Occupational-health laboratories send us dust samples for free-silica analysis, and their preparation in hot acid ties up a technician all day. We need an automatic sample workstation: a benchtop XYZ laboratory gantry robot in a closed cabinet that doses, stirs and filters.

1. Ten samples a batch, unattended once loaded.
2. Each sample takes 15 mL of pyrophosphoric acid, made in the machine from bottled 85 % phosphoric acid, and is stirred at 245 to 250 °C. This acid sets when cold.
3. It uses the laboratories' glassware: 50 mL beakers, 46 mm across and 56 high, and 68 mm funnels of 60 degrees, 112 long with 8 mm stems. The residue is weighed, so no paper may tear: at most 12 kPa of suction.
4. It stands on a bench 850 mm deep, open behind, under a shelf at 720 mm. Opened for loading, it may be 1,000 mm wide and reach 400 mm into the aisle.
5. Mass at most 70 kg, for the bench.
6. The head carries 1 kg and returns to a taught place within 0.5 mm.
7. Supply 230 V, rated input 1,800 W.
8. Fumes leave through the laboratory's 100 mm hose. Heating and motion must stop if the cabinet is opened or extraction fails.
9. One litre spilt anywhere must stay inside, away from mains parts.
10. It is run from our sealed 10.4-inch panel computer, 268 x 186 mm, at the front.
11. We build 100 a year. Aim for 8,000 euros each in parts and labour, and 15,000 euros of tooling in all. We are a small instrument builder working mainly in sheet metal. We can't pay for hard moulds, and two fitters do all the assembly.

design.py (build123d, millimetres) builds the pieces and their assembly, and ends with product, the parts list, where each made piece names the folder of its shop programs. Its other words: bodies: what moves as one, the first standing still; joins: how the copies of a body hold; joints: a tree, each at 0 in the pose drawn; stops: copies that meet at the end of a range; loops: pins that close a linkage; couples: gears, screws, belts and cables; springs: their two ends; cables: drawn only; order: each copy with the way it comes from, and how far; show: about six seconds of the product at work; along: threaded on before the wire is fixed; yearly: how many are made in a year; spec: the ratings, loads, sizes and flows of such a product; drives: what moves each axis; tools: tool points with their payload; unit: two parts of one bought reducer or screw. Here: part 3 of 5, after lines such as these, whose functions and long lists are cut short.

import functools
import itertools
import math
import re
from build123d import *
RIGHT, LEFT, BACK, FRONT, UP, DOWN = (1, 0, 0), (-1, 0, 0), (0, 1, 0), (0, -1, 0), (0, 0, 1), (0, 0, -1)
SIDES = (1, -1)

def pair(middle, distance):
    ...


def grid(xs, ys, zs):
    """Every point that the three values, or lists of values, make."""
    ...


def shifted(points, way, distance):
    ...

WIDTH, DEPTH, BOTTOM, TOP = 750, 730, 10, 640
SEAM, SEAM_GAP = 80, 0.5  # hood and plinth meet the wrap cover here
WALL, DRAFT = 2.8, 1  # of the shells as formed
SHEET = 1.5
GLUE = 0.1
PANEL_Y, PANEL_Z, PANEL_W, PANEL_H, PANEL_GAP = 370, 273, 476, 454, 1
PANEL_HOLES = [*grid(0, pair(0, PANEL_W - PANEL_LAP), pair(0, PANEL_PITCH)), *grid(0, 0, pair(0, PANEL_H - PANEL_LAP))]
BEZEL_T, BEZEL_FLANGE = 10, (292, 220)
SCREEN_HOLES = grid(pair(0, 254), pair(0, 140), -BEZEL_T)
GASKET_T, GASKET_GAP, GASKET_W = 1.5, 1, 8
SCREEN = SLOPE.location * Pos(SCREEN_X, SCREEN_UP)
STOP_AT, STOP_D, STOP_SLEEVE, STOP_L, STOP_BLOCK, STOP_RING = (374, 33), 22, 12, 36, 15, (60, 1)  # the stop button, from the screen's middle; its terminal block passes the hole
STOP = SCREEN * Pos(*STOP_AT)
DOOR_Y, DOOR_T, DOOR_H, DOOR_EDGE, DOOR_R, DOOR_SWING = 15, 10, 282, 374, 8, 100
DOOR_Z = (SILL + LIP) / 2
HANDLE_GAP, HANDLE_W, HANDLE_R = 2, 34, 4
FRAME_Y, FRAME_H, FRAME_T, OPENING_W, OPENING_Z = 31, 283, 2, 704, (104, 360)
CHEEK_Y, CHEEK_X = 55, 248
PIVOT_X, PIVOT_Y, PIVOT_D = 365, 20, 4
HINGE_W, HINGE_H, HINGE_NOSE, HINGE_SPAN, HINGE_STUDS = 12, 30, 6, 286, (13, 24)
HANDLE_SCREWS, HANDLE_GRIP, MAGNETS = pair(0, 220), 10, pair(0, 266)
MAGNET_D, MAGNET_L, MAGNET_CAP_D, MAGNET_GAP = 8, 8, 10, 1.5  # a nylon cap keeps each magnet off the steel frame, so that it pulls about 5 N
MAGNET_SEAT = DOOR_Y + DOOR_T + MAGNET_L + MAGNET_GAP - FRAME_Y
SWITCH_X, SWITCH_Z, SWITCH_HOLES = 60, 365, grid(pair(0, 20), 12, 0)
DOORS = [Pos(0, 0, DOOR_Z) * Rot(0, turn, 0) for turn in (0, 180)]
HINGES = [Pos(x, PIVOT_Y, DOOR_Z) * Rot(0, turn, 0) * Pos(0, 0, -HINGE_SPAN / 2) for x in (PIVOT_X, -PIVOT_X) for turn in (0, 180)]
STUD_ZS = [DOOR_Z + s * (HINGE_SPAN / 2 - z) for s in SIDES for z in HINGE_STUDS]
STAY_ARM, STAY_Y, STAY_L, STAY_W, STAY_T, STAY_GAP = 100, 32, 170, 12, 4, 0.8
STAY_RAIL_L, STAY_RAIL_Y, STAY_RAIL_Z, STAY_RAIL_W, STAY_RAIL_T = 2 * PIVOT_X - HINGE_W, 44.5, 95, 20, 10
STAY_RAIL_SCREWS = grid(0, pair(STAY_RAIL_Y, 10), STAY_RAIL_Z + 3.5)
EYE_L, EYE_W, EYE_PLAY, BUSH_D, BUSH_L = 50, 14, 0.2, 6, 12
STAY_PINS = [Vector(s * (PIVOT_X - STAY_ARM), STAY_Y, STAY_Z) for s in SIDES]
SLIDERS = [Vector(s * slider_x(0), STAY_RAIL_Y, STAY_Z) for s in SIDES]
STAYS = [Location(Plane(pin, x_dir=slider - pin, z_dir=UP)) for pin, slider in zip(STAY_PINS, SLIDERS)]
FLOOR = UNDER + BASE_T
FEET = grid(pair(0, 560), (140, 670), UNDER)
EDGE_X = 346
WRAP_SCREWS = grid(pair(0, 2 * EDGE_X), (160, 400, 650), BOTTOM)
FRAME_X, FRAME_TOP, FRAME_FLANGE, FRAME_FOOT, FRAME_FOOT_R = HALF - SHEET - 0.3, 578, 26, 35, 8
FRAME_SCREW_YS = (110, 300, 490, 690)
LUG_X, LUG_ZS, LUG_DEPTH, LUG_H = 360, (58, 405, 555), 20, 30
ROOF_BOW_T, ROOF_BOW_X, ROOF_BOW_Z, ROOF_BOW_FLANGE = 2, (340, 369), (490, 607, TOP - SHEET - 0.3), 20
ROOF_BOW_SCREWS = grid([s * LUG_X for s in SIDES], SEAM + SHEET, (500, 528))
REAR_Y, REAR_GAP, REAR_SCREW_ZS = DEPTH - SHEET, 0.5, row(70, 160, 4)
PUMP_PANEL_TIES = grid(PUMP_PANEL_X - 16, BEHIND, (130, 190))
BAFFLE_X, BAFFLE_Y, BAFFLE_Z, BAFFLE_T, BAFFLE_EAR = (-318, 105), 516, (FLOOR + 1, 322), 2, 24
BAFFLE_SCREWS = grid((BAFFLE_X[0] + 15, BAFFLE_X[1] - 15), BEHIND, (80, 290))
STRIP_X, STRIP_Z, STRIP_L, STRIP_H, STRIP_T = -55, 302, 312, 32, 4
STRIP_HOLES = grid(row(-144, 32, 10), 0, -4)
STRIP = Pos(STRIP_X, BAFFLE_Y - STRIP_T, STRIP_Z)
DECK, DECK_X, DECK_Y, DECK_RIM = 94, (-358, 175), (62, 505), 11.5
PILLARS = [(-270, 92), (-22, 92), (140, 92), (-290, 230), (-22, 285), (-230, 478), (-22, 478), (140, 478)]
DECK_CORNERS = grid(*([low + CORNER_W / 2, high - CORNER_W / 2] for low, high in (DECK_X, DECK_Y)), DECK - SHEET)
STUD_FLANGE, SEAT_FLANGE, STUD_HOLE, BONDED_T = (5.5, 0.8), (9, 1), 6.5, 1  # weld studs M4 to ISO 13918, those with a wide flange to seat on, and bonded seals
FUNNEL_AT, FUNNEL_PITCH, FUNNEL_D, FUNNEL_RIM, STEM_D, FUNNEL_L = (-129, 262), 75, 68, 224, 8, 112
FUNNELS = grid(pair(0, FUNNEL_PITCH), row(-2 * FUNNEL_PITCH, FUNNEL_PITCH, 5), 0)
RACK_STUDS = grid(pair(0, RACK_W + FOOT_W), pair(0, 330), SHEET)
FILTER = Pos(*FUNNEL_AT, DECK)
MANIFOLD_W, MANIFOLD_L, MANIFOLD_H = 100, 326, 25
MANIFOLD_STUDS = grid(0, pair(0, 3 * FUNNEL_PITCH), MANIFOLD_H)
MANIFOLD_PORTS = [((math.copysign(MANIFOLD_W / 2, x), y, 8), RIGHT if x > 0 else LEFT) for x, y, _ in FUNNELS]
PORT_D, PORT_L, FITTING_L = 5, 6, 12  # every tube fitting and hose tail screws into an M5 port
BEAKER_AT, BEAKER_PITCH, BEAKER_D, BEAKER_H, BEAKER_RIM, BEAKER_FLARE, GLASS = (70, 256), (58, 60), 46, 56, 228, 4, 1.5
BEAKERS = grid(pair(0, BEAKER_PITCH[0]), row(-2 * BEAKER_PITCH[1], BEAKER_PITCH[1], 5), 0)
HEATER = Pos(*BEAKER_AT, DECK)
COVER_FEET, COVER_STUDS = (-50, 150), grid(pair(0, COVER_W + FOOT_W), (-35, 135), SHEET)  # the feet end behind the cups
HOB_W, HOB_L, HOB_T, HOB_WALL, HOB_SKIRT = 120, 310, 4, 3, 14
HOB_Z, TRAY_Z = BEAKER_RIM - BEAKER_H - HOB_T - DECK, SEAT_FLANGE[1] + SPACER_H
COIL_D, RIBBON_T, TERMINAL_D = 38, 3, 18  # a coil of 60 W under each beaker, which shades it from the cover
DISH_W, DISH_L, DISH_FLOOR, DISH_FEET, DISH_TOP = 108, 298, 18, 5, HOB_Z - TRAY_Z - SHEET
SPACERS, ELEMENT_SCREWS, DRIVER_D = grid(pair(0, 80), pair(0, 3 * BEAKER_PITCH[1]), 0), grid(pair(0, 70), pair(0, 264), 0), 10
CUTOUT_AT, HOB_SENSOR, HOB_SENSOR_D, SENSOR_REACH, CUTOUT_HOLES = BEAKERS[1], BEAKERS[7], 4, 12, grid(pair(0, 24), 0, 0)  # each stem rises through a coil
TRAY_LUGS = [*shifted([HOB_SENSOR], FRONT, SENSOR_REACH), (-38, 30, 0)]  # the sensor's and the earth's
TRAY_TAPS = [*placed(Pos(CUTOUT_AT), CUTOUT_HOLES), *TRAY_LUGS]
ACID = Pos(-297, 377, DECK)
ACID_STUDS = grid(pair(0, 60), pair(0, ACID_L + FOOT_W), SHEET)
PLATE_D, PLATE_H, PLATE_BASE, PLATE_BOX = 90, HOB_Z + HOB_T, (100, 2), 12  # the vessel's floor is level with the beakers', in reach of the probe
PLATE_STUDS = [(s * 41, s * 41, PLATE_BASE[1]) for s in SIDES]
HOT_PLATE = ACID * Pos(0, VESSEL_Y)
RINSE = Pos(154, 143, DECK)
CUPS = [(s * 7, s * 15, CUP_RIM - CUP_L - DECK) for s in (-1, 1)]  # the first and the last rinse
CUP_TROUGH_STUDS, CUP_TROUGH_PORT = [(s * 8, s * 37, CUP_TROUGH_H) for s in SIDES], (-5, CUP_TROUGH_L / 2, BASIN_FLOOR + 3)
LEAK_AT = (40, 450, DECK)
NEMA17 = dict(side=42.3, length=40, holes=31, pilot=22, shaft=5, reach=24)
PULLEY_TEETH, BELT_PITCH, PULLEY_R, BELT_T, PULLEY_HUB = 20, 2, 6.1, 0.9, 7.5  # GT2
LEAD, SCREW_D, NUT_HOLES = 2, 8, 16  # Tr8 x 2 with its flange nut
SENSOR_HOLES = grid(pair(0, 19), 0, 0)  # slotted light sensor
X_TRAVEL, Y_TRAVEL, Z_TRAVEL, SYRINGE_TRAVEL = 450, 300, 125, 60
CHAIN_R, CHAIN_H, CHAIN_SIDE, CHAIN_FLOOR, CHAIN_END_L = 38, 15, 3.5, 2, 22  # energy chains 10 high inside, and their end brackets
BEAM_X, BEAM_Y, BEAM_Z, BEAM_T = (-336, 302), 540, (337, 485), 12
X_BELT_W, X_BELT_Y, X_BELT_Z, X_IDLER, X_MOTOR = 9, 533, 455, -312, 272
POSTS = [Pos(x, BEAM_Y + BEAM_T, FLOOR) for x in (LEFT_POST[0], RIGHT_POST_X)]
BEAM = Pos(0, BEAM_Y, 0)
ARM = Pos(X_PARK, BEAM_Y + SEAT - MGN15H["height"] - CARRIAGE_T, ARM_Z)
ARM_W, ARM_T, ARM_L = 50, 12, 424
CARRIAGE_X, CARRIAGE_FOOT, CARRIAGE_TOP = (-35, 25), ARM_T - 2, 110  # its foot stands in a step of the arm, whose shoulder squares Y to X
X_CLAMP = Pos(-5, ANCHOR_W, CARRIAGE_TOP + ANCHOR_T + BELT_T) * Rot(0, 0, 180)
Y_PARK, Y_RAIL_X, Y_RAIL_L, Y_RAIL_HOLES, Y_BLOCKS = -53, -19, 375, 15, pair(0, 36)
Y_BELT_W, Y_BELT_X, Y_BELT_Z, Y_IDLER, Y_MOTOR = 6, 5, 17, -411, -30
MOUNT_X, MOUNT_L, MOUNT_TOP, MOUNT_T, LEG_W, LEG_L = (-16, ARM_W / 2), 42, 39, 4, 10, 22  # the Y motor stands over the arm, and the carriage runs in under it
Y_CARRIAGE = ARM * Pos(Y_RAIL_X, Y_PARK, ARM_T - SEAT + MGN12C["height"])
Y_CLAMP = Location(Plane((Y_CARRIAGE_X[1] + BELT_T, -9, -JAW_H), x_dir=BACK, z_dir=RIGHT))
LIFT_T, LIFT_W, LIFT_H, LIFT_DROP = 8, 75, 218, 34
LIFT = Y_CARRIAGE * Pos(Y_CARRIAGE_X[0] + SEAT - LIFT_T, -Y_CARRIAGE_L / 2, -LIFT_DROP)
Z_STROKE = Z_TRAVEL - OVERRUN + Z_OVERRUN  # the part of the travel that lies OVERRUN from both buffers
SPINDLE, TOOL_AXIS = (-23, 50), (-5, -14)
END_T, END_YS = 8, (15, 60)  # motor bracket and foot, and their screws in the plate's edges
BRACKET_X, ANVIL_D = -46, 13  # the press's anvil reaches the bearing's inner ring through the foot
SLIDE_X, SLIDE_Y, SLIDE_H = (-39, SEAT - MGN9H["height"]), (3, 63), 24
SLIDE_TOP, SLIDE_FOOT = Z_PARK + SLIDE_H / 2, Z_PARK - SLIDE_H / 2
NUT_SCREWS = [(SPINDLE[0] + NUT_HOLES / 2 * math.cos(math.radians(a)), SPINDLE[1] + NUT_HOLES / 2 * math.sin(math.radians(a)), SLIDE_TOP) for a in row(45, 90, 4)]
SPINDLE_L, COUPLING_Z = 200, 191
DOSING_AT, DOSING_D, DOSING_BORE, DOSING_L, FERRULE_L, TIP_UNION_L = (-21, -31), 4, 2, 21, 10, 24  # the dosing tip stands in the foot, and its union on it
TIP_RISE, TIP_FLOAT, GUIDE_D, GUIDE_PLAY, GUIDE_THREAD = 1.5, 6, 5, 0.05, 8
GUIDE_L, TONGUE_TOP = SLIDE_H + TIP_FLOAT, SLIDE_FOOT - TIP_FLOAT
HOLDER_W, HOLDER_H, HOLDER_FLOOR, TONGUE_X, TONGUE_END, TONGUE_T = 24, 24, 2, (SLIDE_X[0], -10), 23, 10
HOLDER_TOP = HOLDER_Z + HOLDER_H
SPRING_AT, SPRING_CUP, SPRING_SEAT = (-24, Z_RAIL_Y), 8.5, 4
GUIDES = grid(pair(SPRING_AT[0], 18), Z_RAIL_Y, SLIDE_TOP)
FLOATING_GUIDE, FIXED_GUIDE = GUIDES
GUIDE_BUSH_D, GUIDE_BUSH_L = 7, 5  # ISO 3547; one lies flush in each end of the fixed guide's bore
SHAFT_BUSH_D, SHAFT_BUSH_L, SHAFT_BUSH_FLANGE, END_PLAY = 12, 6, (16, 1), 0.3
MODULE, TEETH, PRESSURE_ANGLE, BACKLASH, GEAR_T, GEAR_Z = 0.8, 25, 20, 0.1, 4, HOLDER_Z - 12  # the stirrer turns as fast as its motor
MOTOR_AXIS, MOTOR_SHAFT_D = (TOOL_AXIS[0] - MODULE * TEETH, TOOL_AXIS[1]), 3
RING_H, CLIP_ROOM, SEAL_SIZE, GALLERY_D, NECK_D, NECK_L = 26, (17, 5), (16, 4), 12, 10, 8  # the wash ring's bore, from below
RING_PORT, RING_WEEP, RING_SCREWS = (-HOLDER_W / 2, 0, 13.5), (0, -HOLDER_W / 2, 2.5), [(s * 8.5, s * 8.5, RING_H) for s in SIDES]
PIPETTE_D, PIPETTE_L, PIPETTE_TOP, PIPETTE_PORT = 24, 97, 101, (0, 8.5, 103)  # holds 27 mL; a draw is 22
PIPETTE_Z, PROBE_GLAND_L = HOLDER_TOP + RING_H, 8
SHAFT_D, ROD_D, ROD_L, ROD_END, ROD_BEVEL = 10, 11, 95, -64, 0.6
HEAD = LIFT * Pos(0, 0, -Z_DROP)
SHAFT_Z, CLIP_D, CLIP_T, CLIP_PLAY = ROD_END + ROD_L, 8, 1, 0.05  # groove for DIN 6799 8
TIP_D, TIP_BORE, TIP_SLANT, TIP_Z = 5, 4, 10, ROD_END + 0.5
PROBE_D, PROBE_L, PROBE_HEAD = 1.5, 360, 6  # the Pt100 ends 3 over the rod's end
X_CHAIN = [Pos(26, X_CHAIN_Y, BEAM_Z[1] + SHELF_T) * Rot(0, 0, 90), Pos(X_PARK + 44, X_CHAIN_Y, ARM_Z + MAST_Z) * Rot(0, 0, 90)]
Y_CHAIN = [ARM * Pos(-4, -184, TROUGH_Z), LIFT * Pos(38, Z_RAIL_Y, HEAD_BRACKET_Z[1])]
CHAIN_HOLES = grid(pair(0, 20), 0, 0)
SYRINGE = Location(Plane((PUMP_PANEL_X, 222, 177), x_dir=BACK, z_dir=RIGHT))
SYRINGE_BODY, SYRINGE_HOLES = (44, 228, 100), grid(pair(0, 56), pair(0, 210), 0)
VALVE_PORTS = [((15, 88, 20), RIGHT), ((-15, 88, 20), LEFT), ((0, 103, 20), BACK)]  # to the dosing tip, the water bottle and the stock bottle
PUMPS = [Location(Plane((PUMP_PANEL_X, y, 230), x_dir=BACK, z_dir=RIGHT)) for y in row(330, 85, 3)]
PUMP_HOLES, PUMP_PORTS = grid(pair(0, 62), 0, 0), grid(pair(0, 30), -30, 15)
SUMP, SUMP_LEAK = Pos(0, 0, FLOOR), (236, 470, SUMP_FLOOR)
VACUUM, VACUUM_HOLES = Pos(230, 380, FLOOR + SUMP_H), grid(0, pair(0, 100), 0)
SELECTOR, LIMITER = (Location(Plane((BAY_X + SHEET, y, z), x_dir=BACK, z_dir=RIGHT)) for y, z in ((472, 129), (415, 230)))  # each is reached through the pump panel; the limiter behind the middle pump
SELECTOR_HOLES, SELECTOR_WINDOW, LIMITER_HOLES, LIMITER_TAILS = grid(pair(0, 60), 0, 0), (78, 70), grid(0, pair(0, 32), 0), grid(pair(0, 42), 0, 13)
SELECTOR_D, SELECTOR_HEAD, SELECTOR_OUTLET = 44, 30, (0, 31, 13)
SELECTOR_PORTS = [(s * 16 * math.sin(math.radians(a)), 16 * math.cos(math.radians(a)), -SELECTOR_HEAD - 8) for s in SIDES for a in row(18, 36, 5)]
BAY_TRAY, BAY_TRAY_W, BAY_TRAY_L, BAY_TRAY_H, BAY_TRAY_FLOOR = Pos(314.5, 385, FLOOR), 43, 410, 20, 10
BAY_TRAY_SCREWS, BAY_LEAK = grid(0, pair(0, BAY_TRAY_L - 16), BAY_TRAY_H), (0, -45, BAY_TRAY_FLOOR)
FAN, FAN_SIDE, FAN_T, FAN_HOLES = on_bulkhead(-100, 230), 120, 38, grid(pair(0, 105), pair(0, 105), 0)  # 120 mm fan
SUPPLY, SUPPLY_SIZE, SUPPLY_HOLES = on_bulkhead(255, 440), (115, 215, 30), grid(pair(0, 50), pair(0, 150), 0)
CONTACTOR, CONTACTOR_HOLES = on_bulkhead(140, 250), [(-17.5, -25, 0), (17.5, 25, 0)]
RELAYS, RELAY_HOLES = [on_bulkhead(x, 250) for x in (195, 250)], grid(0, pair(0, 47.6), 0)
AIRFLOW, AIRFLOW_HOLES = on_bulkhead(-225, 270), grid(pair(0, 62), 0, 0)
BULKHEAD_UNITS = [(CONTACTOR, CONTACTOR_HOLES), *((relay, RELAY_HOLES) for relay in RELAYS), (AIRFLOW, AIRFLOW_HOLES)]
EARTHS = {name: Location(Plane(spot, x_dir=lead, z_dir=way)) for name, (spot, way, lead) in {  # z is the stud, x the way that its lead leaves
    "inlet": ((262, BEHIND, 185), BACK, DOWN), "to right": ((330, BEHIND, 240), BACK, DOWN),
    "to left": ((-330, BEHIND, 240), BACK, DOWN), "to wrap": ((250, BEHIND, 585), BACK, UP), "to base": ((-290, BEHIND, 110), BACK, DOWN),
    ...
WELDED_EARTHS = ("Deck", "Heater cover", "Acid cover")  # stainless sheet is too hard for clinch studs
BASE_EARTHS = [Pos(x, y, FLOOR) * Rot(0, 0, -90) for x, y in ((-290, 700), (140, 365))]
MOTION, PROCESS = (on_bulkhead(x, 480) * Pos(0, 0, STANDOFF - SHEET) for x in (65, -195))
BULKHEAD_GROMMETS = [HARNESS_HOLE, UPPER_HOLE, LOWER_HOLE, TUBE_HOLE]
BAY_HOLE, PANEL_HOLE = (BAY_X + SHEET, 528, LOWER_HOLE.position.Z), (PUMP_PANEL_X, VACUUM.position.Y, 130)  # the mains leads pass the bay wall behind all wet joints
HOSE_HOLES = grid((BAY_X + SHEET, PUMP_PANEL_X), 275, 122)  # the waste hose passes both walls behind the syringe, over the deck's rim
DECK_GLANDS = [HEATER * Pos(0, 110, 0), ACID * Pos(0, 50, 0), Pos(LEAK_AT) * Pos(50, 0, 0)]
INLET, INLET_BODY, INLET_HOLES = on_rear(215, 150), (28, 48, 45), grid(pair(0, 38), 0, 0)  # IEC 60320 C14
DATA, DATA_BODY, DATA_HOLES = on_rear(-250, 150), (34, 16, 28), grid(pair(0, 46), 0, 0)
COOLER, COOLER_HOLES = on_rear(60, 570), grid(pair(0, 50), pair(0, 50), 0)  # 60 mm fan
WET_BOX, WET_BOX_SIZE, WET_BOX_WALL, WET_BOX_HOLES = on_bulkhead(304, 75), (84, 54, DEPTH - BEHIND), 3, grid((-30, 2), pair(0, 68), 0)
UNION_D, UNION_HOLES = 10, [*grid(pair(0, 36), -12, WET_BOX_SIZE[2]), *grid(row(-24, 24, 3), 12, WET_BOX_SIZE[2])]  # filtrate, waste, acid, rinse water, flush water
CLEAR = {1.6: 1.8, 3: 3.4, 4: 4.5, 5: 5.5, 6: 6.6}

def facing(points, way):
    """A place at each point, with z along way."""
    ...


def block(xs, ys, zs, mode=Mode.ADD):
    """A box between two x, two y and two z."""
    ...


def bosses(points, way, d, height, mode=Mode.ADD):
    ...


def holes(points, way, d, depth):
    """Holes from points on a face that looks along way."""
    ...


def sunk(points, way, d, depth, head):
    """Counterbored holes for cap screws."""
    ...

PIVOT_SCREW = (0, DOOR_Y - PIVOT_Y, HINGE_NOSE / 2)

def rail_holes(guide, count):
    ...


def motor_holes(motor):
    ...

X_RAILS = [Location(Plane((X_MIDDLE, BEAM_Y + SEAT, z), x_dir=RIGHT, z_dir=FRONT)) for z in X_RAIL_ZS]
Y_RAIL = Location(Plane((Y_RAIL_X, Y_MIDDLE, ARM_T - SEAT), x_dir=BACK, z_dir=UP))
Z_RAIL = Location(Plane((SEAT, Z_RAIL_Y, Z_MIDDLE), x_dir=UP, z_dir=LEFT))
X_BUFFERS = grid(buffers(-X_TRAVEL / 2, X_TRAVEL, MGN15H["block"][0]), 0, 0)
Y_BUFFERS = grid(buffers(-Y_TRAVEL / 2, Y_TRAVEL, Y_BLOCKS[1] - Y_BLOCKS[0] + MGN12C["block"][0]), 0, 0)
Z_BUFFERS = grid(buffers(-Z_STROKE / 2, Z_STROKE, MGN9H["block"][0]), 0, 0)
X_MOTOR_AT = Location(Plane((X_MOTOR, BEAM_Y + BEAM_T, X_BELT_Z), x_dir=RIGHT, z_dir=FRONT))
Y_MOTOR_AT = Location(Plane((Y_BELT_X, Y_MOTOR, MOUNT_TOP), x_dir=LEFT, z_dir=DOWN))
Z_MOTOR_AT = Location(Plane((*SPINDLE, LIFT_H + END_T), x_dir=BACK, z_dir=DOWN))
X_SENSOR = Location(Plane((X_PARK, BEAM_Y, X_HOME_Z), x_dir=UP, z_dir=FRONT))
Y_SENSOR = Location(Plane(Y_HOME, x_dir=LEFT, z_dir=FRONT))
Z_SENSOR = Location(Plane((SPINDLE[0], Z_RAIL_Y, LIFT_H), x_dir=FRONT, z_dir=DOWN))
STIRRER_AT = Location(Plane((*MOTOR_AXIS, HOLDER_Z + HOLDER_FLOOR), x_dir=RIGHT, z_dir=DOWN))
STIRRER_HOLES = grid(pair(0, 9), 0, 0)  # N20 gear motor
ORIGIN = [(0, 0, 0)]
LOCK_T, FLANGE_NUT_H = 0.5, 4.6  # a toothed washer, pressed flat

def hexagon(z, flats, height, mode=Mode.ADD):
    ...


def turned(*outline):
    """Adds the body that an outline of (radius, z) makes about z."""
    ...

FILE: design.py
def make_tube_fitting():
    """Its nut closes a ferrule on the tube in its socket."""
    with BuildPart() as fitting:
        hexagon(0, 7, 4)
        bosses(ORIGIN, UP, 6.5, FITTING_L)
        bosses(ORIGIN, DOWN, PORT_D, PORT_L)
        holes([(0, 0, FITTING_L)], UP, TUBE, 8)
        holes([(0, 0, FITTING_L)], UP, TUBE_BORE, FITTING_L + PORT_L)
    return fitting.part


def make_tip_union():
    """A ferrule on the tip below, and one on the feed tube above."""
    with BuildPart() as union:
        bosses(ORIGIN, UP, 8, TIP_UNION_L)
        holes(ORIGIN, DOWN, DOSING_D, FERRULE_L)
        holes([(0, 0, TIP_UNION_L)], UP, TUBE, FERRULE_L)
        holes(ORIGIN, DOWN, TUBE_BORE, TIP_UNION_L)
    return union.part


def make_pipette():
    """A chamber that drains into the ferrule in its threaded neck; z = 0 is the shoulder that seals. The Pt100 and the air line both come in through its lid, so it may seat at any angle."""
    r, bore, seat = PIPETTE_D / 2, TIP_BORE / 2, FERRULE_L - NECK_L
    with BuildPart() as pipette:
        turned((TIP_D / 2, -NECK_L), (NECK_D / 2, -NECK_L), (NECK_D / 2, 0), (7, 0), (7, 8), (r, 16), (r, PIPETTE_L), (5, PIPETTE_L), (5, PIPETTE_TOP), (PORT_D / 2, PIPETTE_TOP),
               (PORT_D / 2, PIPETTE_TOP - PORT_L), (r - 1, PIPETTE_TOP - PORT_L), (r - 1, 19), (bore, 6), (bore, seat), (TIP_D / 2, seat))
        bosses([PIPETTE_PORT], DOWN, 6.5, PIPETTE_PORT[2] - PIPETTE_L)
        holes([PIPETTE_PORT], UP, TUBE, 7)
        holes([PIPETTE_PORT], UP, TUBE_BORE, PIPETTE_PORT[2] - PIPETTE_TOP + PORT_L)
    return pipette.part


def make_probe_gland():
    """Its nut closes a ferrule on the Pt100."""
    with BuildPart() as gland:
        hexagon(0, 8, PROBE_GLAND_L)
        bosses(ORIGIN, DOWN, PORT_D, PORT_L)
        holes([(0, 0, PROBE_GLAND_L)], UP, PROBE_D, PROBE_GLAND_L + PORT_L)
    return gland.part


def make_shaft_bush():
    """z = 0 is the face of its flange that seats."""
    bore, seat, (rim, t) = SHAFT_D / 2 + 0.03, SHAFT_BUSH_D / 2 + 0.02, SHAFT_BUSH_FLANGE
    with BuildPart() as bush:
        turned((bore, t), (rim / 2, t), (rim / 2, 0), (seat, 0), (seat, t - SHAFT_BUSH_L), (bore, t - SHAFT_BUSH_L))
    return bush.part


def make_guide_bush():
    """z = 0 is its outer end."""
    bore, seat = (GUIDE_D + GUIDE_PLAY) / 2, GUIDE_BUSH_D / 2 + 0.02
    with BuildPart() as bush:
        turned((bore, 0), (seat, 0), (seat, -GUIDE_BUSH_L), (bore, -GUIDE_BUSH_L))
    return bush.part


def make_shaft_seal():
    """Its lip looks up, toward the water."""
    lip, seat, h = SHAFT_D / 2 - 0.1, SEAL_SIZE[0] / 2 + 0.1, SEAL_SIZE[1]
    with BuildPart() as seal:
        turned((lip + 0.6, 0), (seat, 0), (seat, h), (seat - 1, h), (seat - 1, 1), (lip + 1.2, 1), (lip + 0.7, h - 0.5), (lip, h - 0.5), (lip, h - 1.5))
    return seal.part


def make_shoulder_screw():
    """ISO 7379; z = 0 is the underside of its head."""
    with BuildPart() as screw:
        turned((0, 4), (4.5, 4), (4.5, 0), (GUIDE_D / 2, 0), (GUIDE_D / 2, -GUIDE_L), (2, -GUIDE_L), (2, -GUIDE_L - GUIDE_THREAD), (0, -GUIDE_L - GUIDE_THREAD))
        hexagon(4, 2.5, -2.5, Mode.SUBTRACT)
    return screw.part


def make_blanking_plug():
    with BuildPart() as plug:
        turned((0, -0.8), (ANVIL_D / 2 + 1, -0.8), (ANVIL_D / 2 + 1, 0), (ANVIL_D / 2 + 0.04, 0), (ANVIL_D / 2 + 0.04, 2.5), (ANVIL_D / 2 - 1, 2.5), (ANVIL_D / 2 - 1, 0.2), (0, 0.2))
    return plug.part


def make_barb(thread, length):
    with BuildPart() as barb:
        hexagon(0, thread + 2, 4)
        turned((0, -length), (thread / 2, -length), (thread / 2, 0), (HOSE_BORE / 2, 4), (HOSE_BORE / 2, 8), (HOSE_BORE / 2 + 0.5, 8), (HOSE_BORE / 2 - 0.2, FITTING_L), (0, FITTING_L))
        holes([(0, 0, FITTING_L)], UP, 3, FITTING_L + length)
    return barb.part


def make_union(line, bore):
    """A bulkhead union with a compression socket for that line at each end; z = 0 is the face of its hexagon that seats."""
    with BuildPart() as union:
        hexagon(0, 14, 5)
        turned((0, -20), (4.2, -20), (4.2, -10), (UNION_D / 2, -10), (UNION_D / 2, 0), (6, 5), (6, 15), (0, 15))
        holes([(0, 0, 15)], UP, bore, 35)
        holes([(0, 0, 15)], UP, line, 8)
        holes([(0, 0, -20)], DOWN, line, 8)
    return union.part


def make_funnel():
    """A 60 degree filter funnel; z = 0 is its rim."""
    slope, glass = math.tan(math.radians(30)), 1.5
    neck = -(FUNNEL_D - STEM_D) / 2 / slope
    with BuildPart() as funnel:
        turned((FUNNEL_D / 2, 0), (STEM_D / 2, neck), (STEM_D / 2, -FUNNEL_L), (STEM_D / 2 - glass, -FUNNEL_L), (STEM_D / 2 - glass, neck), (FUNNEL_D / 2 - glass, 0))
    return funnel.part


def make_beaker(d, height, flare):
    """A beaker with its spout toward -x."""
    r, glass = d / 2, GLASS
    with BuildPart() as beaker:
        turned((0, 0), (r - 2, 0), (r, 2), (r, height - 5), (r + flare, height), (0, height))
        if flare:
            with Locations((3 - r, 0, height)):
                Cone(2, 9, 9, align=(Align.CENTER, Align.CENTER, Align.MAX))
                Cone(1.5, 7.5, 7.5, align=(Align.CENTER, Align.CENTER, Align.MAX), mode=Mode.SUBTRACT)
        with BuildSketch(Plane.XZ):
            Polygon((0, glass), (r - 2.5, glass), (r - glass, 2.5), (r - glass, height - 5), (r - glass + flare, height), (0, height), align=None)
        revolve(axis=Axis.Z, mode=Mode.SUBTRACT)
    return beaker.part


def make_hob():
    """A tray upside down: it has no joint, and what is spilt on it drips from its skirt onto the deck, 3 clear of the dish."""
    with BuildPart() as hob:
        with BuildSketch(Plane.XY.offset(HOB_T)):
            RectangleRounded(HOB_W, HOB_L, 2 * HOB_WALL)
        extrude(amount=-HOB_T - HOB_SKIRT)
        with BuildSketch():
            RectangleRounded(HOB_W - 2 * HOB_WALL, HOB_L - 2 * HOB_WALL, HOB_WALL)
        extrude(amount=-HOB_SKIRT, mode=Mode.SUBTRACT)
    return hob.part


def make_insulating_dish():
    """The radiant heater's insulation in its steel pan, on four tapped feet, with a well for each coil. A driver reaches the tray's screws through it."""
    element = make_radiant_element()
    with BuildPart() as dish:
        with BuildSketch(Plane.XY.offset(DISH_FEET)):
            RectangleRounded(DISH_W, DISH_L, 8)
        extrude(amount=DISH_TOP - DISH_FEET)
        bosses(ELEMENT_SCREWS, UP, 12, DISH_FEET)
        holes(shifted(BEAKERS, UP, DISH_TOP), UP, COIL_D, DISH_TOP - DISH_FEET - DISH_FLOOR)
        add(element, mode=Mode.SUBTRACT)
        holes(ELEMENT_SCREWS, DOWN, 4, 10)
        holes(SPACERS, DOWN, DRIVER_D, DISH_TOP)
        holes([HOB_SENSOR, CUTOUT_AT], DOWN, HOB_SENSOR_D + 2, DISH_TOP)
    return dish.part


def make_radiant_element():
    """Ten coils of heating ribbon; their cold links lie buried in the insulation, and come down in a ceramic terminal post."""
    floor = DISH_FEET + DISH_FLOOR
    links = (floor - 1, floor)
    with BuildPart() as element:
        bosses([(0, 0, floor)], DOWN, TERMINAL_D, floor + 8)
        block(pair(0, 4), (BEAKERS[0][1], BEAKERS[-1][1]), links)
        for x, y, _ in BEAKERS:
            block((0, x / 2), pair(y, 4), links)
        bosses(shifted(BEAKERS, UP, floor), UP, COIL_D, RIBBON_T)
        holes([HOB_SENSOR, CUTOUT_AT], DOWN, HOB_SENSOR_D + 12, DISH_TOP)
    return element.part


def make_bank_sensor():
    """A lug under the tray, from which a ceramic stem rises through the heater to the hob."""
    with BuildPart() as sensor:
        add(make_ring_lug(3))
        bosses([(SENSOR_REACH, 0, 0)], DOWN, HOB_SENSOR_D, HOB_Z - TRAY_Z)
    return sensor.part


def make_cutout():
    """Its switch hangs under the tray; its stem feels the hob over a coil."""
    with BuildPart() as cutout:
        add(make_eared_unit((15, 16, 11), (32, 9), CUTOUT_HOLES, thick=1))
        bosses(ORIGIN, DOWN, HOB_SENSOR_D, HOB_Z - TRAY_Z)
    return cutout.part


def make_hot_plate():
    """A closed, insulated case under a flat top, which sheds spills onto the deck; its sealed plug is at the back."""
    with BuildPart() as plate:
        with BuildSketch():
            RectangleRounded(PLATE_BASE[0], PLATE_BASE[0], 5)
        extrude(amount=PLATE_BASE[1])
        bosses(ORIGIN, UP, PLATE_D, PLATE_H)
        block(pair(0, 24), (PLATE_D / 2 - 4, PLATE_D / 2 + PLATE_BOX), (14, 36))
        holes(PLATE_STUDS, UP, STUD_HOLE, PLATE_BASE[1])
    return plate.part


def make_weld_stud(length, flange):
    """An M4 stud for capacitor-discharge welding, which leaves the sheet unbroken."""
    with BuildPart() as stud:
        turned((0, 0), (flange[0] / 2, 0), (flange[0] / 2, flange[1]), (2, flange[1]), (2, length - 0.5), (1.5, length), (0, length))
    return stud.part


def make_flange_nut():
    """DIN 6923 M4; the serration under its flange is not drawn"""
    with BuildPart() as nut:
        hexagon(0, 7, FLANGE_NUT_H)
        turned((0, 0), (5, 0), (5, 0.8), (3.4, 1.4), (0, 1.4))
        holes(ORIGIN, DOWN, 4, FLANGE_NUT_H)
    return nut.part


def make_filter_cone():
    """Lies in the funnel's throat and backs the paper's tip; z = 0 is its apex."""
    slope, r, wall = math.tan(math.radians(30)), 12, 0.5
    with BuildPart() as cone:
        turned((0, 0), (r, r / slope), (r - wall, r / slope), (0, wall / slope))
        for z in (3, 8):
            for way in (RIGHT, BACK, LEFT, FRONT):
                bosses([(0, 0, z)], way, 1, r, Mode.SUBTRACT)
    return cone.part


def make_limiter():
    """A tee with a sprung disc that lets air in when the vacuum passes its setting."""
    with BuildPart() as limiter:
        add(make_eared_unit((22, 22, 26), (22, 40), LIMITER_HOLES))
        for tail, way in zip(LIMITER_TAILS, (RIGHT, LEFT)):
            bosses([tail], way, HOSE_BORE + 1, 10)
        bosses([(0, 0, 26)], UP, 16, 6)
    return limiter.part


def make_eared_unit(size, plate, screws, d=CLEAR[3], thick=2):
    """A boxed unit on a mounting plate, both standing on z = 0, with clearance round each screw's head."""
    with BuildPart() as unit:
        block(pair(0, size[0]), pair(0, size[1]), (0, size[2]))
        block(pair(0, plate[0]), pair(0, plate[1]), (0, thick))
        bosses(shifted(screws, UP, thick), UP, 2.6 * d, size[2], Mode.SUBTRACT)
        holes(screws, DOWN, d, thick)
    return unit.part


def make_airflow_switch():
    """Its nipple passes the bulkhead, and feels the suction behind the baffle."""
    with BuildPart() as switch:
        add(make_eared_unit((50, 50, 30), (72, 20), AIRFLOW_HOLES))
        bosses(ORIGIN, DOWN, 6, 10)
        holes([(0, 0, -10)], DOWN, 3, 10)
    return switch.part


def make_touchscreen():
    """A 10.4-inch panel computer in a sealed case; z = 0 is its glass."""
    with BuildPart() as screen:
        block(pair(0, 268), pair(0, 186), (-2, 0))
        block(pair(0, 236), pair(0, 178), (-26, 0))
        bosses([(x, y, 0) for x, y, _ in SCREEN_HOLES], UP, 9, GASKET_GAP)
        holes([(x, y, GASKET_GAP) for x, y, _ in SCREEN_HOLES], UP, CLEAR[3], 3)
    return screen.part


def make_stop_button():
    """A latching mushroom head; z = 0 is the face of its collar that seats."""
    with BuildPart() as button:
        turned((0, -STOP_SLEEVE), (STOP_D / 2, -STOP_SLEEVE), (STOP_D / 2, 0), (15, 0), (15, 4), (9, 4), (9, 12), (20, 14), (20, 21), (15, 25), (0, 25))
        block(pair(0, STOP_BLOCK), pair(0, STOP_BLOCK), (-STOP_L, -STOP_SLEEVE))
    return button.part


def make_door_switch():
    """Hangs from z = 0 behind the frame's face at y = 0; its plunger is drawn pressed in by the shut door."""
    with BuildPart() as switch:
        block(pair(0, 28), (4.5, 20), (-12.5, 0))
        bosses([(0, 4.5, SWITCH_Z - DOOR_Z - FRAME_H / 2 + FRAME_T)], FRONT, 3, 4.5 + FRAME_Y - DOOR_Y - DOOR_T)
        holes(SWITCH_HOLES, UP, 3, 6)
    return switch.part


def make_magnet_cap():
    with BuildPart() as cap:
        bosses(ORIGIN, UP, MAGNET_CAP_D, MAGNET_L + MAGNET_GAP)
        fillet(cap.edges().sort_by(Axis.Z)[-1], 0.8)
        holes(ORIGIN, DOWN, MAGNET_D + GLUE, MAGNET_L)
    return cap.part


def make_home_sensor():
    """The flag runs through its slot along y."""
    with BuildPart() as sensor:
        block(pair(0, 25.4), pair(0, 7), (0, 3))
        block(pair(0, 12.6), pair(0, 7), (0, 12))
        block(pair(0, 5), pair(0, 7), (4, 12), Mode.SUBTRACT)
        holes(SENSOR_HOLES, DOWN, 3.2, 3)
    return sensor.part


def make_chain_end(width):
    """The end bracket of an energy chain, to which the leads are tied; the chain leaves toward -y."""
    with BuildPart() as end:
        block(pair(0, width + 2 * CHAIN_SIDE), pair(0, CHAIN_END_L), (0, CHAIN_H))
        fillet(end.edges().filter_by(Axis.X).group_by(Axis.Z)[-1], 5)
        block(pair(0, width), pair(0, CHAIN_END_L), (CHAIN_FLOOR, CHAIN_H), Mode.SUBTRACT)
        holes(CHAIN_HOLES, DOWN, CLEAR[3], CHAIN_FLOOR)
    return end.part


def make_stepper(motor):
    """The stator; its face is z = 0, and its socket looks toward -y."""
    side, length = motor["side"], motor["length"]
    with BuildPart() as stator:
        block(pair(0, side), pair(0, side), (-length, 0))
        chamfer(stator.edges().filter_by(Axis.Z), 4 if motor is NEMA17 else 1.5)
        bosses(ORIGIN, UP, motor["pilot"], 1.6)
        block(pair(0, 16), (-side / 2 - 6, -side / 2), (-length, 10 - length))
        holes([(0, 0, 1.6)], UP, motor["shaft"] + 0.1, length - 4)
        if motor is NEMA17:
            holes(motor_holes(motor), UP, 3, 4.5)
        else:
            holes(motor_holes(motor), UP, 5.1, 5)
            with Locations(shifted(motor_holes(motor), DOWN, 5)):
                Box(11, 11, length, align=(Align.CENTER, Align.CENTER, Align.MAX), mode=Mode.SUBTRACT)
    return stator.part


def make_motor_shaft(d, reach, inside):
    """The rotor, with a flat toward +x."""
    with BuildPart() as shaft:
        bosses([(0, 0, -inside)], UP, d, inside + reach)
        block((d / 2 - 0.5, d), pair(0, d), (min(4, reach / 5), reach), Mode.SUBTRACT)
    return shaft.part


def make_gear_motor():
    with BuildPart() as motor:
        bosses([(0, 0, -24)], UP, 12, 15)
        block(pair(0, 12), pair(0, 10), (-24, 0), Mode.INTERSECT)
        block(pair(0, 12), pair(0, 10), (-9, 0))
        bosses(ORIGIN, UP, 4, 0.7)
        holes([(0, 0, 0.7)], UP, 3.1, 8)
        holes(STIRRER_HOLES, UP, 1.6, 2.5)
    return motor.part


def pulley_set_screw(belt):
    return -belt / 2 - 0.6 - PULLEY_HUB / 2


def make_pulley(belt, bore):
    """GT2, 20 teeth; z = 0 is the middle of the belt, and the hub lies below it."""
    half = belt / 2 + 0.6
    with BuildPart() as pulley:
        with BuildSketch():
            Circle(PULLEY_R)
            with PolarLocations(PULLEY_R - 0.2, PULLEY_TEETH):
                Circle(0.55, mode=Mode.SUBTRACT)
        extrude(amount=half, both=True)
        bosses([(0, 0, half)], UP, 16, 1.2)
        bosses([(0, 0, -half)], DOWN, 16, PULLEY_HUB)
        holes([(0, 0, half + 1.2)], UP, bore, 30)
        holes([(8, 0, pulley_set_screw(belt))], RIGHT, 3, 8)
    return pulley.part


def make_idler(belt):
    half = belt / 2 + 0.5
    with BuildPart() as idler:
        turned((3.55, -half - 0.8), (9, -half - 0.8), (9, -half), (PULLEY_R, -half), (PULLEY_R, half), (9, half), (9, half + 0.8), (3.55, half + 0.8))
    return idler.part


def make_idler_race(belt, reach):
    """The inner rings of an idler's two bearings, with their shoulders."""
    half = belt / 2 + 1.35
    with BuildPart() as race:
        turned((2.55, -reach), (5, -reach), (5, -half), (3.5, -half), (3.5, half), (5, half), (5, reach), (2.55, reach))
    return race.part


def make_belt(centres, width):
    with BuildPart() as belt:
        with BuildSketch():
            with Locations((centres / 2, 0)):
                SlotCenterToCenter(centres, 2 * (PULLEY_R + BELT_T))
                SlotCenterToCenter(centres, 2 * PULLEY_R, mode=Mode.SUBTRACT)
        extrude(amount=width / 2, both=True)
    return belt.part


def rail_section(guide, play):
    w, h = guide["rail"]
    with BuildSketch(Plane.YZ) as section:
        Rectangle(w + 2 * play, h + play, align=(Align.CENTER, Align.MIN))
        with Locations([(y, 0.7 * h) for y in pair(0, w)]):
            Rectangle(1.6 - 2 * play, 1.6 - 2 * play, mode=Mode.SUBTRACT)
    return section.sketch


def make_rail(guide, length, count):
    with BuildPart() as rail:
        extrude(rail_section(guide, 0), amount=length / 2, both=True)
        sunk(grid(rail_holes(guide, count), 0, guide["rail"][1]), UP, 3, guide["rail"][1], guide["sunk"])
    return rail.part


def block_holes(guide):
    return grid(pair(0, guide["holes"][0]), pair(0, guide["holes"][1]), guide["height"])


def make_rail_block(guide):
    length, w = guide["block"]
    with BuildPart() as carriage:
        block(pair(0, length), pair(0, w), (guide["under"], guide["height"]))
        extrude(rail_section(guide, 0.04), amount=length, both=True, mode=Mode.SUBTRACT)
        holes(block_holes(guide), UP, 3, guide["thread"])
    return carriage.part


def make_lead_screw():
    journal = 5.005 / 2  # 5 k5, for the bearing 625
    with BuildPart() as screw:
        turned((0, -6), (2.2, -6), (journal, -5.5), (journal, 0), (SCREW_D / 2, 0), (SCREW_D / 2, SPINDLE_L - 0.5), (SCREW_D / 2 - 0.5, SPINDLE_L), (0, SPINDLE_L))
    return screw.part


def make_lead_nut():
    """z = 0 is the face of its flange that seats."""
    with BuildPart() as nut:
        turned((SCREW_D / 2 + 0.05, -10), (5.1, -10), (5.1, 0), (11, 0), (11, 3.5), (SCREW_D / 2 + 0.05, 3.5))
        holes([(x - SPINDLE[0], y - SPINDLE[1], 0) for x, y, _ in NUT_SCREWS], DOWN, 3.5, 3.5)
    return nut.part


def make_coupling(d, length, lower, upper, screws):
    """A rigid sleeve with a set screw on each shaft, from +x."""
    with BuildPart() as coupling:
        bosses(ORIGIN, UP, d, length)
        holes(ORIGIN, DOWN, lower, length / 2)
        holes([(0, 0, length)], UP, upper, length / 2)
        holes(grid(d / 2, 0, screws), RIGHT, 3, d / 2)
    return coupling.part


def make_probe():
    with BuildPart() as probe:
        bosses(ORIGIN, DOWN, PROBE_D, PROBE_L)
        bosses(ORIGIN, UP, PROBE_HEAD, PROBE_HEAD)
    return probe.part


def make_syringe_pump():
    """Drive, valve and 5 mL barrel; z = 0 is the back of its face plate."""
    w, h, depth = SYRINGE_BODY
    with BuildPart() as pump:
        block(pair(0, w), pair(0, h), (-depth, 0))
        block(pair(0, 66), pair(0, h + 12), (0, 3))
        block(pair(0, 30), pair(88, 30), (3, 35))
        for port, way in VALVE_PORTS:
            holes([port], way, PORT_D, PORT_L + 1)
        bosses([(0, 76, 20)], FRONT, 15, 84)
        holes([(0, -8, 20)], FRONT, 10.3, 76)
        block(pair(0, 10.2), (-100, -18), (-30, 3), Mode.SUBTRACT)
        holes(SYRINGE_HOLES, DOWN, CLEAR[3], 3)
    return pump.part


def make_syringe_plunger():
    with BuildPart() as plunger:
        block(pair(0, 10), (-34, -22), (-29.9, 27))
        bosses([(0, -22, 20)], BACK, 4, 82)
        bosses([(0, 60, 20)], BACK, 10.2, 6)
    return plunger.part


def make_pump_body():
    """A peristaltic pump with its stepper and driver; z = 0 is the back of its flange, and its ports look toward -y."""
    with BuildPart() as pump:
        block(pair(0, NEMA17["side"]), pair(0, NEMA17["side"]), (-58, 0))
        with BuildSketch():
            RectangleRounded(72, 56, 10)
        extrude(amount=3)
        bosses(ORIGIN, UP, 52, 26)
        bosses(PUMP_PORTS, BACK, 10, 15)
        holes(PUMP_PORTS, FRONT, PORT_D, PORT_L + 1)
        holes([(0, 0, 26)], UP, 40, 20)
        holes([(0, 0, 6)], UP, 5.1, 26)
        holes(PUMP_HOLES, DOWN, CLEAR[3], 3)
    return pump.part


def make_pump_rotor():
    with BuildPart() as rotor:
        bosses([(0, 0, -20)], UP, 5, 44)
        bosses([(0, 0, 21)], UP, 32, 3)
        with Locations((0, 0, 7)), PolarLocations(13, 3):
            Cylinder(5, 14, align=(Align.CENTER, Align.CENTER, Align.MIN))
    return rotor.part


def make_vacuum_pump():
    with BuildPart() as pump:
        block(pair(0, 40), pair(0, 114), (0, 3))
        block(pair(0, 40), (-42, -6), (3, 62))
        bosses([(0, -6, 24)], BACK, 38, 48)
        bosses(grid(pair(0, 20), -24, 62), UP, HOSE_BORE + 1, 10)
        holes(VACUUM_HOLES, DOWN, CLEAR[4], 3)
    return pump.part


def make_selector_valve():
    """Opens one of ten ports to its outlet and shuts the rest. z = 0 is the face of its flange; its head, with a ferrule nut at each port, points to -z."""
    with BuildPart() as valve:
        add(make_eared_unit((NEMA17["side"], NEMA17["side"], 78), (70, 50), SELECTOR_HOLES))
        bosses(ORIGIN, DOWN, SELECTOR_D, SELECTOR_HEAD)
        bosses(SELECTOR_PORTS, UP, 8, 8)
        holes(SELECTOR_PORTS, DOWN, TUBE, 8)
        bosses([SELECTOR_OUTLET], FRONT, HOSE_BORE + 1, 10)
    return valve.part


def make_fan(side, thick, screws, d):
    with BuildPart() as fan:
        with BuildSketch():
            RectangleRounded(side, side, side / 20)
            Circle(0.48 * side, mode=Mode.SUBTRACT)
            Circle(0.2 * side)
        extrude(amount=thick)
        with Locations((0, 0, thick / 2)), PolarLocations(0.335 * side, 7):
            Box(0.31 * side, 1.2, 0.7 * thick, rotation=(40, 0, 0))
        holes(screws, DOWN, d, thick)
    return fan.part


def make_supply():
    """Its terminal strip lies at the -y end."""
    w, length, h = SUPPLY_SIZE
    with BuildPart() as supply:
        block(pair(0, w), pair(0, length), (0, h))
        block(pair(0, w - 4), (-length / 2, 16 - length / 2), (18, h), Mode.SUBTRACT)
        holes(SUPPLY_HOLES, DOWN, 4, 6)
    return supply.part


def make_panel_socket(size, plate, screws, d, outside):
    """A socket whose body passes the rear panel; its flange lies outside or inside it."""
    z = (0, 3) if outside else (-SHEET - 6, -SHEET)
    with BuildPart() as socket:
        block(pair(0, size[0]), pair(0, size[1]), (-size[2], 0))
        block(pair(0, plate[0]), pair(0, plate[1]), z)
        block(pair(0, size[0] - 5), (3 - size[1] / 2, min(19, size[1] - 3) - size[1] / 2), (-15, 3), Mode.SUBTRACT)
        holes(shifted(screws, UP, z[1]), UP, d, z[1] - z[0])
    return socket.part


def make_ring_lug(d):
    """A ring terminal, or a sensor potted in one; its lead leaves along +x."""
    with BuildPart() as lug:
        bosses(ORIGIN, UP, 2 * d + 2, 1)
        block((d, 18), pair(0, 5), (0, 1))
        block((d + 3, 18), pair(0, 5), (0, 5))
        holes(ORIGIN, DOWN, CLEAR[d], 1)
    return lug.part


def make_leak_sensor():
    with BuildPart() as sensor:
        block((-6, 25), pair(0, 16), (0, 1))
        block((7, 25), pair(0, 16), (0, 9))
        holes(ORIGIN, DOWN, STUD_FLANGE[0] + 0.2, 1)
    return sensor.part


# ---- Where every copy stands
def on(place, points, way=UP, lift=0):
    """Places on a placed piece, at its points, so far along way and with z along way."""
    return [place * spot for spot in facing(shifted(points, way, lift), way)]


HERE = Location()
BOARDS = (MOTION, PROCESS)
LUGS = [Location(Plane((s * LUG_X, SEAM, z), x_dir=(s, 0, 0), z_dir=BACK)) for z in LUG_ZS for s in SIDES]
PANELS = [Pos(s * FRAME_X, PANEL_Y, PANEL_Z) * Rot(0, 0, 90 - 90 * s) for s in SIDES]
HANDLES = [door * Pos(HANDLE_GAP, DOOR_Y, 0) for door in DOORS]
MAGNET_SEATS = [p for handle in HANDLES for p in on(handle, grid(HANDLE_W / 2, DOOR_T - MAGNET_SEAT, MAGNETS), BACK)]
SWITCHES = [Pos(s * SWITCH_X, FRAME_Y, DOOR_Z + FRAME_H / 2 - FRAME_T) for s in SIDES]
TRAY = HEATER * Pos(0, 0, TRAY_Z)
CUTOUT = TRAY * Pos(CUTOUT_AT) * Rot(0, 180, 0)
SENSOR_LUG, TRAY_EARTH = (TRAY * Location(Plane(lug, x_dir=BACK, z_dir=DOWN)) for lug in TRAY_LUGS)
X_PULLEY, Y_PULLEY = X_MOTOR_AT * Pos(0, 0, BEAM_Y + BEAM_T - X_BELT_Y), ARM * Y_MOTOR_AT * Pos(0, 0, MOUNT_TOP - Y_BELT_Z)
X_IDLER_AT, Y_IDLER_AT = X_PULLEY * Pos(X_IDLER - X_MOTOR, 0, 0), ARM * Pos(Y_BELT_X, Y_IDLER, Y_BELT_Z)
X_IDLER_REACH, Y_IDLER_REACH = BEAM_Y - X_BELT_Y, Y_BELT_Z - ARM_T
Z_COUPLING, Z_COUPLING_SCREWS = LIFT * Pos(*SPINDLE, COUPLING_Z) * Rot(0, 0, 90), (5.5, 20)
PINION, WHEEL = (HEAD * Pos(*axis, GEAR_Z) for axis in (MOTOR_AXIS, TOOL_AXIS))
ROD, SHAFT, RING, PIPETTE = (HEAD * Pos(*TOOL_AXIS, z) for z in (ROD_END, SHAFT_Z, HOLDER_TOP, PIPETTE_Z))
WASH_FITTING, PROBE = on(RING, [RING_PORT], LEFT)[0], PIPETTE * Pos(0, 0, PIPETTE_TOP + PROBE_GLAND_L)
SENSORS = [X_SENSOR, ARM * Y_SENSOR, LIFT * Z_SENSOR]
TIP_UNION, TIP_SPRING = LIFT * Pos(*DOSING_AT), HEAD * Pos(*SPRING_AT, TONGUE_TOP - SPRING_SEAT)
UNIONS = on(WET_BOX, UNION_HOLES, DOWN, WET_BOX_WALL)
LEAK_SENSORS = [Pos(LEAK_AT), BAY_TRAY * Pos(BAY_LEAK) * Rot(0, 0, 90), SUMP * Pos(SUMP_LEAK) * Rot(0, 0, 90)]
MANIFOLD_FITTINGS = [p for port, way in MANIFOLD_PORTS for p in on(FILTER, [port], way)]
RINSE_TAIL = on(RINSE, [CUP_TROUGH_PORT], BACK)[0]

# Each station is held by nuts from above, and comes out through the doors
STATION_NUTS = {"plate": on(HOT_PLATE, PLATE_STUDS), "rack": on(FILTER, RACK_STUDS), "covers": on(HEATER, COVER_STUDS) + on(ACID, ACID_STUDS),
                "sensor": [LEAK_SENSORS[0] * Pos(0, 0, 1)], "manifold": on(FILTER, MANIFOLD_STUDS) + on(RINSE, CUP_TROUGH_STUDS)}
STATION_STUDS = {name: [Pos(nut.position.X, nut.position.Y, DECK) for nut in nuts] for name, nuts in STATION_NUTS.items()}
VALVE_FITTINGS = [p for port, way in VALVE_PORTS for p in on(SYRINGE, [port], way)]
PUMP_FITTINGS = [on(pump, PUMP_PORTS, FRONT) for pump in PUMPS]  # inlet and outlet

PLACES = {
    "Hood": [HERE], "Plinth": [HERE], "Lug": LUGS, "Bezel": [SCREEN], "Wrap cover": [HERE], "Side panel": PANELS, "Rear panel": [HERE],
    "Screen gasket": [SCREEN * Pos(0, 0, -BEZEL_T - GASKET_GAP)], "Touchscreen": [SCREEN * Pos(0, 0, -BEZEL_T - GASKET_GAP)],
    "Stop ring": [STOP], "Stop button": [STOP * Pos(0, 0, STOP_RING[1])], "Stop nut": on(STOP, ORIGIN, DOWN, WALL),
    "Door": DOORS, "Handle strip": HANDLES, "Magnet cap": MAGNET_SEATS, "Hinge block": HINGES, "Door frame": [HERE], "Door switch": SWITCHES,
    "Stay rail": [Pos(0, STAY_RAIL_Y, STAY_RAIL_Z)], "Stay": STAYS, "Stay bush": [stay * Pos(0, 0, STAY_T) for stay in STAYS], "Stay eye": [Pos(pin) * Pos(0, 0, STAY_T + EYE_PLAY / 2) for pin in STAY_PINS],
    "Base plate": [HERE], "Foot": facing(FEET, DOWN), "Right frame": [HERE], "Left frame": [HERE], "Bulkhead": [HERE], "Baffle": [HERE], "Baffle strip": [STRIP],
    "Roof bow": [HERE], "Bay wall": [HERE], "Pump panel": [HERE], "Bay tray": [BAY_TRAY], "Wet box": [WET_BOX], "Pillar": [Pos(x, y, FLOOR) for x, y in PILLARS], "Deck": [HERE],
    "Deck corner": [Pos(p) for p in DECK_CORNERS], "Bonded seal": [Pos(x, y, DECK) for x, y in PILLARS], "Station nut": [nut for nuts in STATION_NUTS.values() for nut in nuts],
    "Deck stud": [stud for name, studs in STATION_STUDS.items() if name != "manifold" for stud in studs], "Manifold stud": STATION_STUDS["manifold"],
    "Seat stud": [EARTHS[name] * Pos(0, 0, -SEAT_FLANGE[1]) for name in WELDED_EARTHS] + on(HEATER, SPACERS),
    "Funnel rack": [FILTER], "Manifold": [FILTER], "Stem sleeve": on(FILTER, FUNNELS, UP, MANIFOLD_H), "Manifold fitting": MANIFOLD_FITTINGS,
    "Filter cone": on(FILTER, FUNNELS, UP, FUNNEL_RIM - DECK - (FUNNEL_D / 2 - GLASS) / math.tan(math.radians(30))),
    "Funnel": on(FILTER, FUNNELS, UP, FUNNEL_RIM - DECK), "Beaker": [HEATER * Pos(x, y, HOB_Z + HOB_T) for x, y, _ in BEAKERS],
    "Ceramic spacer": on(HEATER, SPACERS, UP, SEAT_FLANGE[1]), "Heater tray": [TRAY], "Radiant element": [TRAY * Pos(0, 0, SHEET)], "Insulating dish": [TRAY * Pos(0, 0, SHEET)], "Hob": [HEATER * Pos(0, 0, HOB_Z)], "Heater cover": [HEATER],
    "Thermal cut-out": [CUTOUT], "Bank sensor": [SENSOR_LUG], "Tray earth lug": [TRAY_EARTH], "Tray nut": on(TRAY, TRAY_TAPS, UP, SHEET),
    "Hot plate": [HOT_PLATE], "Acid vessel": [HOT_PLATE * Pos(0, 0, PLATE_H) * Rot(0, 0, 90)], "Acid cover": [ACID],
    "Rinse cup": on(RINSE, CUPS), "Cup trough": [RINSE], "Leak sensor": LEAK_SENSORS, "Deck gland": DECK_GLANDS, "Gland nut": [p for gland in DECK_GLANDS for p in on(gland, ORIGIN, DOWN, SHEET)],
    "Left post": POSTS[:1], "Right post": POSTS[1:], "Beam": [BEAM], "Loop shelf": [Pos(0, 0, BEAM_Z[1])],
    "X rail": X_RAILS, "X block": [rail * Pos(-X_TRAVEL / 2, 0) for rail in X_RAILS], "X motor": [X_MOTOR_AT], "X motor shaft": [X_MOTOR_AT], "X pulley": [X_PULLEY],
    "X idler": [X_IDLER_AT], "X idler race": [X_IDLER_AT], "X belt": [X_IDLER_AT], "X carriage": [ARM], "Belt anchor": [ARM * Pos(0, 0, CARRIAGE_TOP)],
    "Belt clamp": [ARM * X_CLAMP, Y_CARRIAGE * Y_CLAMP], "Arm": [ARM], "Y motor mount": [ARM], "Gusset": [ARM],
    "Y rail": [ARM * Y_RAIL], "Y block": [ARM * Y_RAIL * Pos(y + Y_TRAVEL / 2, 0) for y in Y_BLOCKS], "Y pulley": [Y_PULLEY], "Y idler": [Y_IDLER_AT], "Y idler race": [Y_IDLER_AT],
    "Y belt": [Y_IDLER_AT * Rot(0, 0, 90)], "Y carriage": [Y_CARRIAGE],
    "Stepper": [ARM * Y_MOTOR_AT, LIFT * Z_MOTOR_AT * Rot(0, 0, 180)], "Stepper shaft": [ARM * Y_MOTOR_AT, LIFT * Z_MOTOR_AT],
    "Lift plate": [LIFT], "Motor bracket": [LIFT * Pos(0, 0, LIFT_H)], "Screw foot": [LIFT], "Blanking plug": [LIFT * Pos(*SPINDLE, -END_T)], "Head bracket": [LIFT], "Shroud": [LIFT], "Shroud closer": [LIFT],
    "Z rail": [LIFT * Z_RAIL], "Z block": [HEAD * Z_RAIL * Pos(Z_STROKE / 2, 0)], "Lead screw": [LIFT * Pos(*SPINDLE)], "Lead nut": [HEAD * Pos(*SPINDLE, SLIDE_TOP)], "Z coupling": [Z_COUPLING],
    "Bearing outer ring": [LIFT * Pos(*SPINDLE, -5)], "Bearing inner ring": [LIFT * Pos(*SPINDLE, -5)], "Dosing tip": [TIP_UNION * Pos(0, 0, FERRULE_L - DOSING_L)], "Tip union": [TIP_UNION],
    "Slide": [HEAD], "Guide bush": on(HEAD, [FIXED_GUIDE]) + on(HEAD, [FIXED_GUIDE], DOWN, SLIDE_H), "Tool holder": [HEAD], "Shoulder screw": on(HEAD, GUIDES), "Tip spring": [TIP_SPRING], "Shaft bush": [RING, *on(RING, ORIGIN, DOWN, HOLDER_H)],
    "Stirrer motor": [HEAD * STIRRER_AT], "Stirrer motor shaft": [HEAD * STIRRER_AT], "Stirrer pinion": [PINION], "Stirrer wheel": [WHEEL], "Stirrer shaft": [SHAFT], "Stirrer rod": [ROD],
    "Wash ring": [RING], "Shaft seal": [RING * Pos(0, 0, CLIP_ROOM[1])], "Wash fitting": [WASH_FITTING],
    "Tip": [HEAD * Pos(*TOOL_AXIS, TIP_Z)], "Transfer pipette": [PIPETTE], "Probe gland": [PIPETTE * Pos(0, 0, PIPETTE_TOP)], "Temperature probe": [PROBE],
    "X buffer": [p for rail in X_RAILS for p in on(rail, X_BUFFERS)], "Y buffer": on(ARM * Y_RAIL, Y_BUFFERS), "Z buffer": on(LIFT * Z_RAIL, Z_BUFFERS), "Home sensor": SENSORS,
    "X energy chain end": X_CHAIN, "Y energy chain end": Y_CHAIN,
    "Syringe pump": [SYRINGE], "Syringe plunger": [SYRINGE], "Peristaltic pump": PUMPS, "Pump rotor": PUMPS, "Vacuum pump": [VACUUM],
    "Pump fitting": [*VALVE_FITTINGS[:2], *PUMP_FITTINGS[0], PUMP_FITTINGS[1][1]], "Air vent": PUMP_FITTINGS[1][:1], "Hose tail": [RINSE_TAIL, VALVE_FITTINGS[2], *PUMP_FITTINGS[2]],
    "Selector valve": [SELECTOR], "Vacuum limiter": [LIMITER], "Sump": [SUMP], "Panel grommet": facing([PANEL_HOLE, *HOSE_HOLES], RIGHT), "Airflow switch": [AIRFLOW],
    "Exhaust fan": [FAN], "Exhaust duct": [FAN * Pos(0, 0, FAN_T)], "Power supply": [SUPPLY], "Contactor": [CONTACTOR], "Solid-state relay": RELAYS,
    "Earth lug": [*EARTHS.values(), *BASE_EARTHS], "Earth lock washer": [lug * Pos(0, 0, 1) for lug in (*EARTHS.values(), *BASE_EARTHS)],
    "Motion board": [MOTION], "Process board": [PROCESS], "Wall grommet": BULKHEAD_GROMMETS + facing([BAY_HOLE], RIGHT),
    "Mains inlet": [INLET], "Data socket": [DATA], "Cooling fan": [COOLER * Pos(0, 0, -SHEET - 25)], "Union": UNIONS[3:], "Acid union": UNIONS[2:3], "Waste union": UNIONS[:2],
}


def rail_screws(rail, points, guide):
    return on(rail, points, UP, guide["rail"][1] - guide["sunk"])


def set_screw(place, r, z, length):
    """A set screw from +x whose tip bears at radius r."""
    return on(place, [(r + length, 0, z)], RIGHT)


# Every M3 screw that ends in thin aluminium or mild steel has a clinch nut on the sheet's far side
CLINCHED = {
    **{frame: on(panel, PANEL_HOLES, LEFT, SHEET) + on(HERE, grid(s * LUG_X, REAR_Y, REAR_SCREW_ZS) + [p for p in ROOF_BOW_SCREWS if s * p[0] > 0], FRONT, SHEET) for frame, panel, s in zip(("Right frame", "Left frame"), PANELS, SIDES)},
    "Bulkhead": [p for unit, screws in (*BULKHEAD_UNITS, (WET_BOX, WET_BOX_HOLES)) for p in on(unit, screws, DOWN, SHEET)],
    "Bay wall": on(SELECTOR, SELECTOR_HOLES, DOWN, SHEET) + on(LIMITER, LIMITER_HOLES, DOWN, SHEET),
    "Baffle": on(HERE, BAFFLE_SCREWS, FRONT, SHEET + BAFFLE_T) + on(STRIP, STRIP_HOLES, BACK, STRIP_T + BAFFLE_T),
    "Pump panel": on(SYRINGE, SYRINGE_HOLES, DOWN, SHEET) + [p for pump in PUMPS for p in on(pump, PUMP_HOLES, DOWN, SHEET)] + on(HERE, PUMP_PANEL_TIES, FRONT, 2 * SHEET),
    "Rear panel": on(INLET, INLET_HOLES, DOWN, SHEET),
}
FASTENERS = {  # those in the chamber are stainless A4; those on the three moving axes all go in with medium thread lock
    "Clinch nut": ("CLINCH M3", [nut for nuts in CLINCHED.values() for nut in nuts]),
    "Wrap screw": ("ISO7380 M4x8", facing(WRAP_SCREWS, DOWN)),
    "Side panel screw": ("ISO7380 M3x6", [p for panel in PANELS for p in on(panel, PANEL_HOLES, RIGHT, SHEET)]),
    "Rear panel screw": ("ISO7380 M3x6", facing(grid(pair(0, 2 * LUG_X), DEPTH, REAR_SCREW_ZS), BACK)),
    "Lug insert": ("INSERT M4x8", LUGS),
    "Lug screw": ("ISO7380 M4x8", [lug * Pos(0, 0, SHEET) for lug in LUGS]),
    "Bezel insert": ("INSERT M3x5", on(SCREEN, SCREEN_HOLES, DOWN)),
    "Screen screw": ("ISO7380 M3x8", on(SCREEN, SCREEN_HOLES, DOWN, GASKET_GAP + 2)),
    "Handle screw": ("ISO4762 M3x20", [p for handle in HANDLES for p in on(handle, grid(HANDLE_W - HANDLE_GRIP, DOOR_T / 2, HANDLE_SCREWS), LEFT)]),
    "Door magnet": ("MAGNET 8x8", MAGNET_SEATS),
    "Pivot pin": ("ISO2338 4x16", HINGES),
    "Pivot set screw, thread lock": ("ISO4026 M3x3", [p for hinge in HINGES for p in on(hinge, [PIVOT_SCREW], FRONT)]),
    "Stay rail screw": ("ISO7380 M3x20", [p for s in SIDES for p in on(HERE, STAY_RAIL_SCREWS, (s, 0, 0), PIVOT_X + HINGE_W / 2)]),
    "Stay screw, thread lock": ("ISO7380 M4x16", [stay * Pos(0, 0, STAY_T + BUSH_L) for stay in STAYS]),
    "Stay slider, thread lock": ("ISO4762 M4x4", facing(SLIDERS, DOWN)),
    "Door washer": ("NYLON M4", [hinge * Pos(0, 0, HINGE_NOSE) for hinge in HINGES[::2]]),
    "Hinge stud": ("STUD M3x30", facing(grid([s * PIVOT_X for s in SIDES], FRAME_Y, STUD_ZS), BACK)),
    "Hinge nut": ("ISO4032 M3", facing(grid([s * PIVOT_X for s in SIDES], CHEEK_Y + SHEET, STUD_ZS), BACK)),
    "Switch screw": ("ISO7380 M3x6", [p for switch in SWITCHES for p in on(switch, SWITCH_HOLES, UP, FRAME_T)]),
    "Frame screw": ("ISO7380 M4x8", facing(grid(pair(0, 2 * EDGE_X), FRAME_SCREW_YS, FLOOR + SHEET), UP)),
    "Roof bow screw": ("ISO7380 M3x8", on(HERE, ROOF_BOW_SCREWS, BACK, ROOF_BOW_T)),
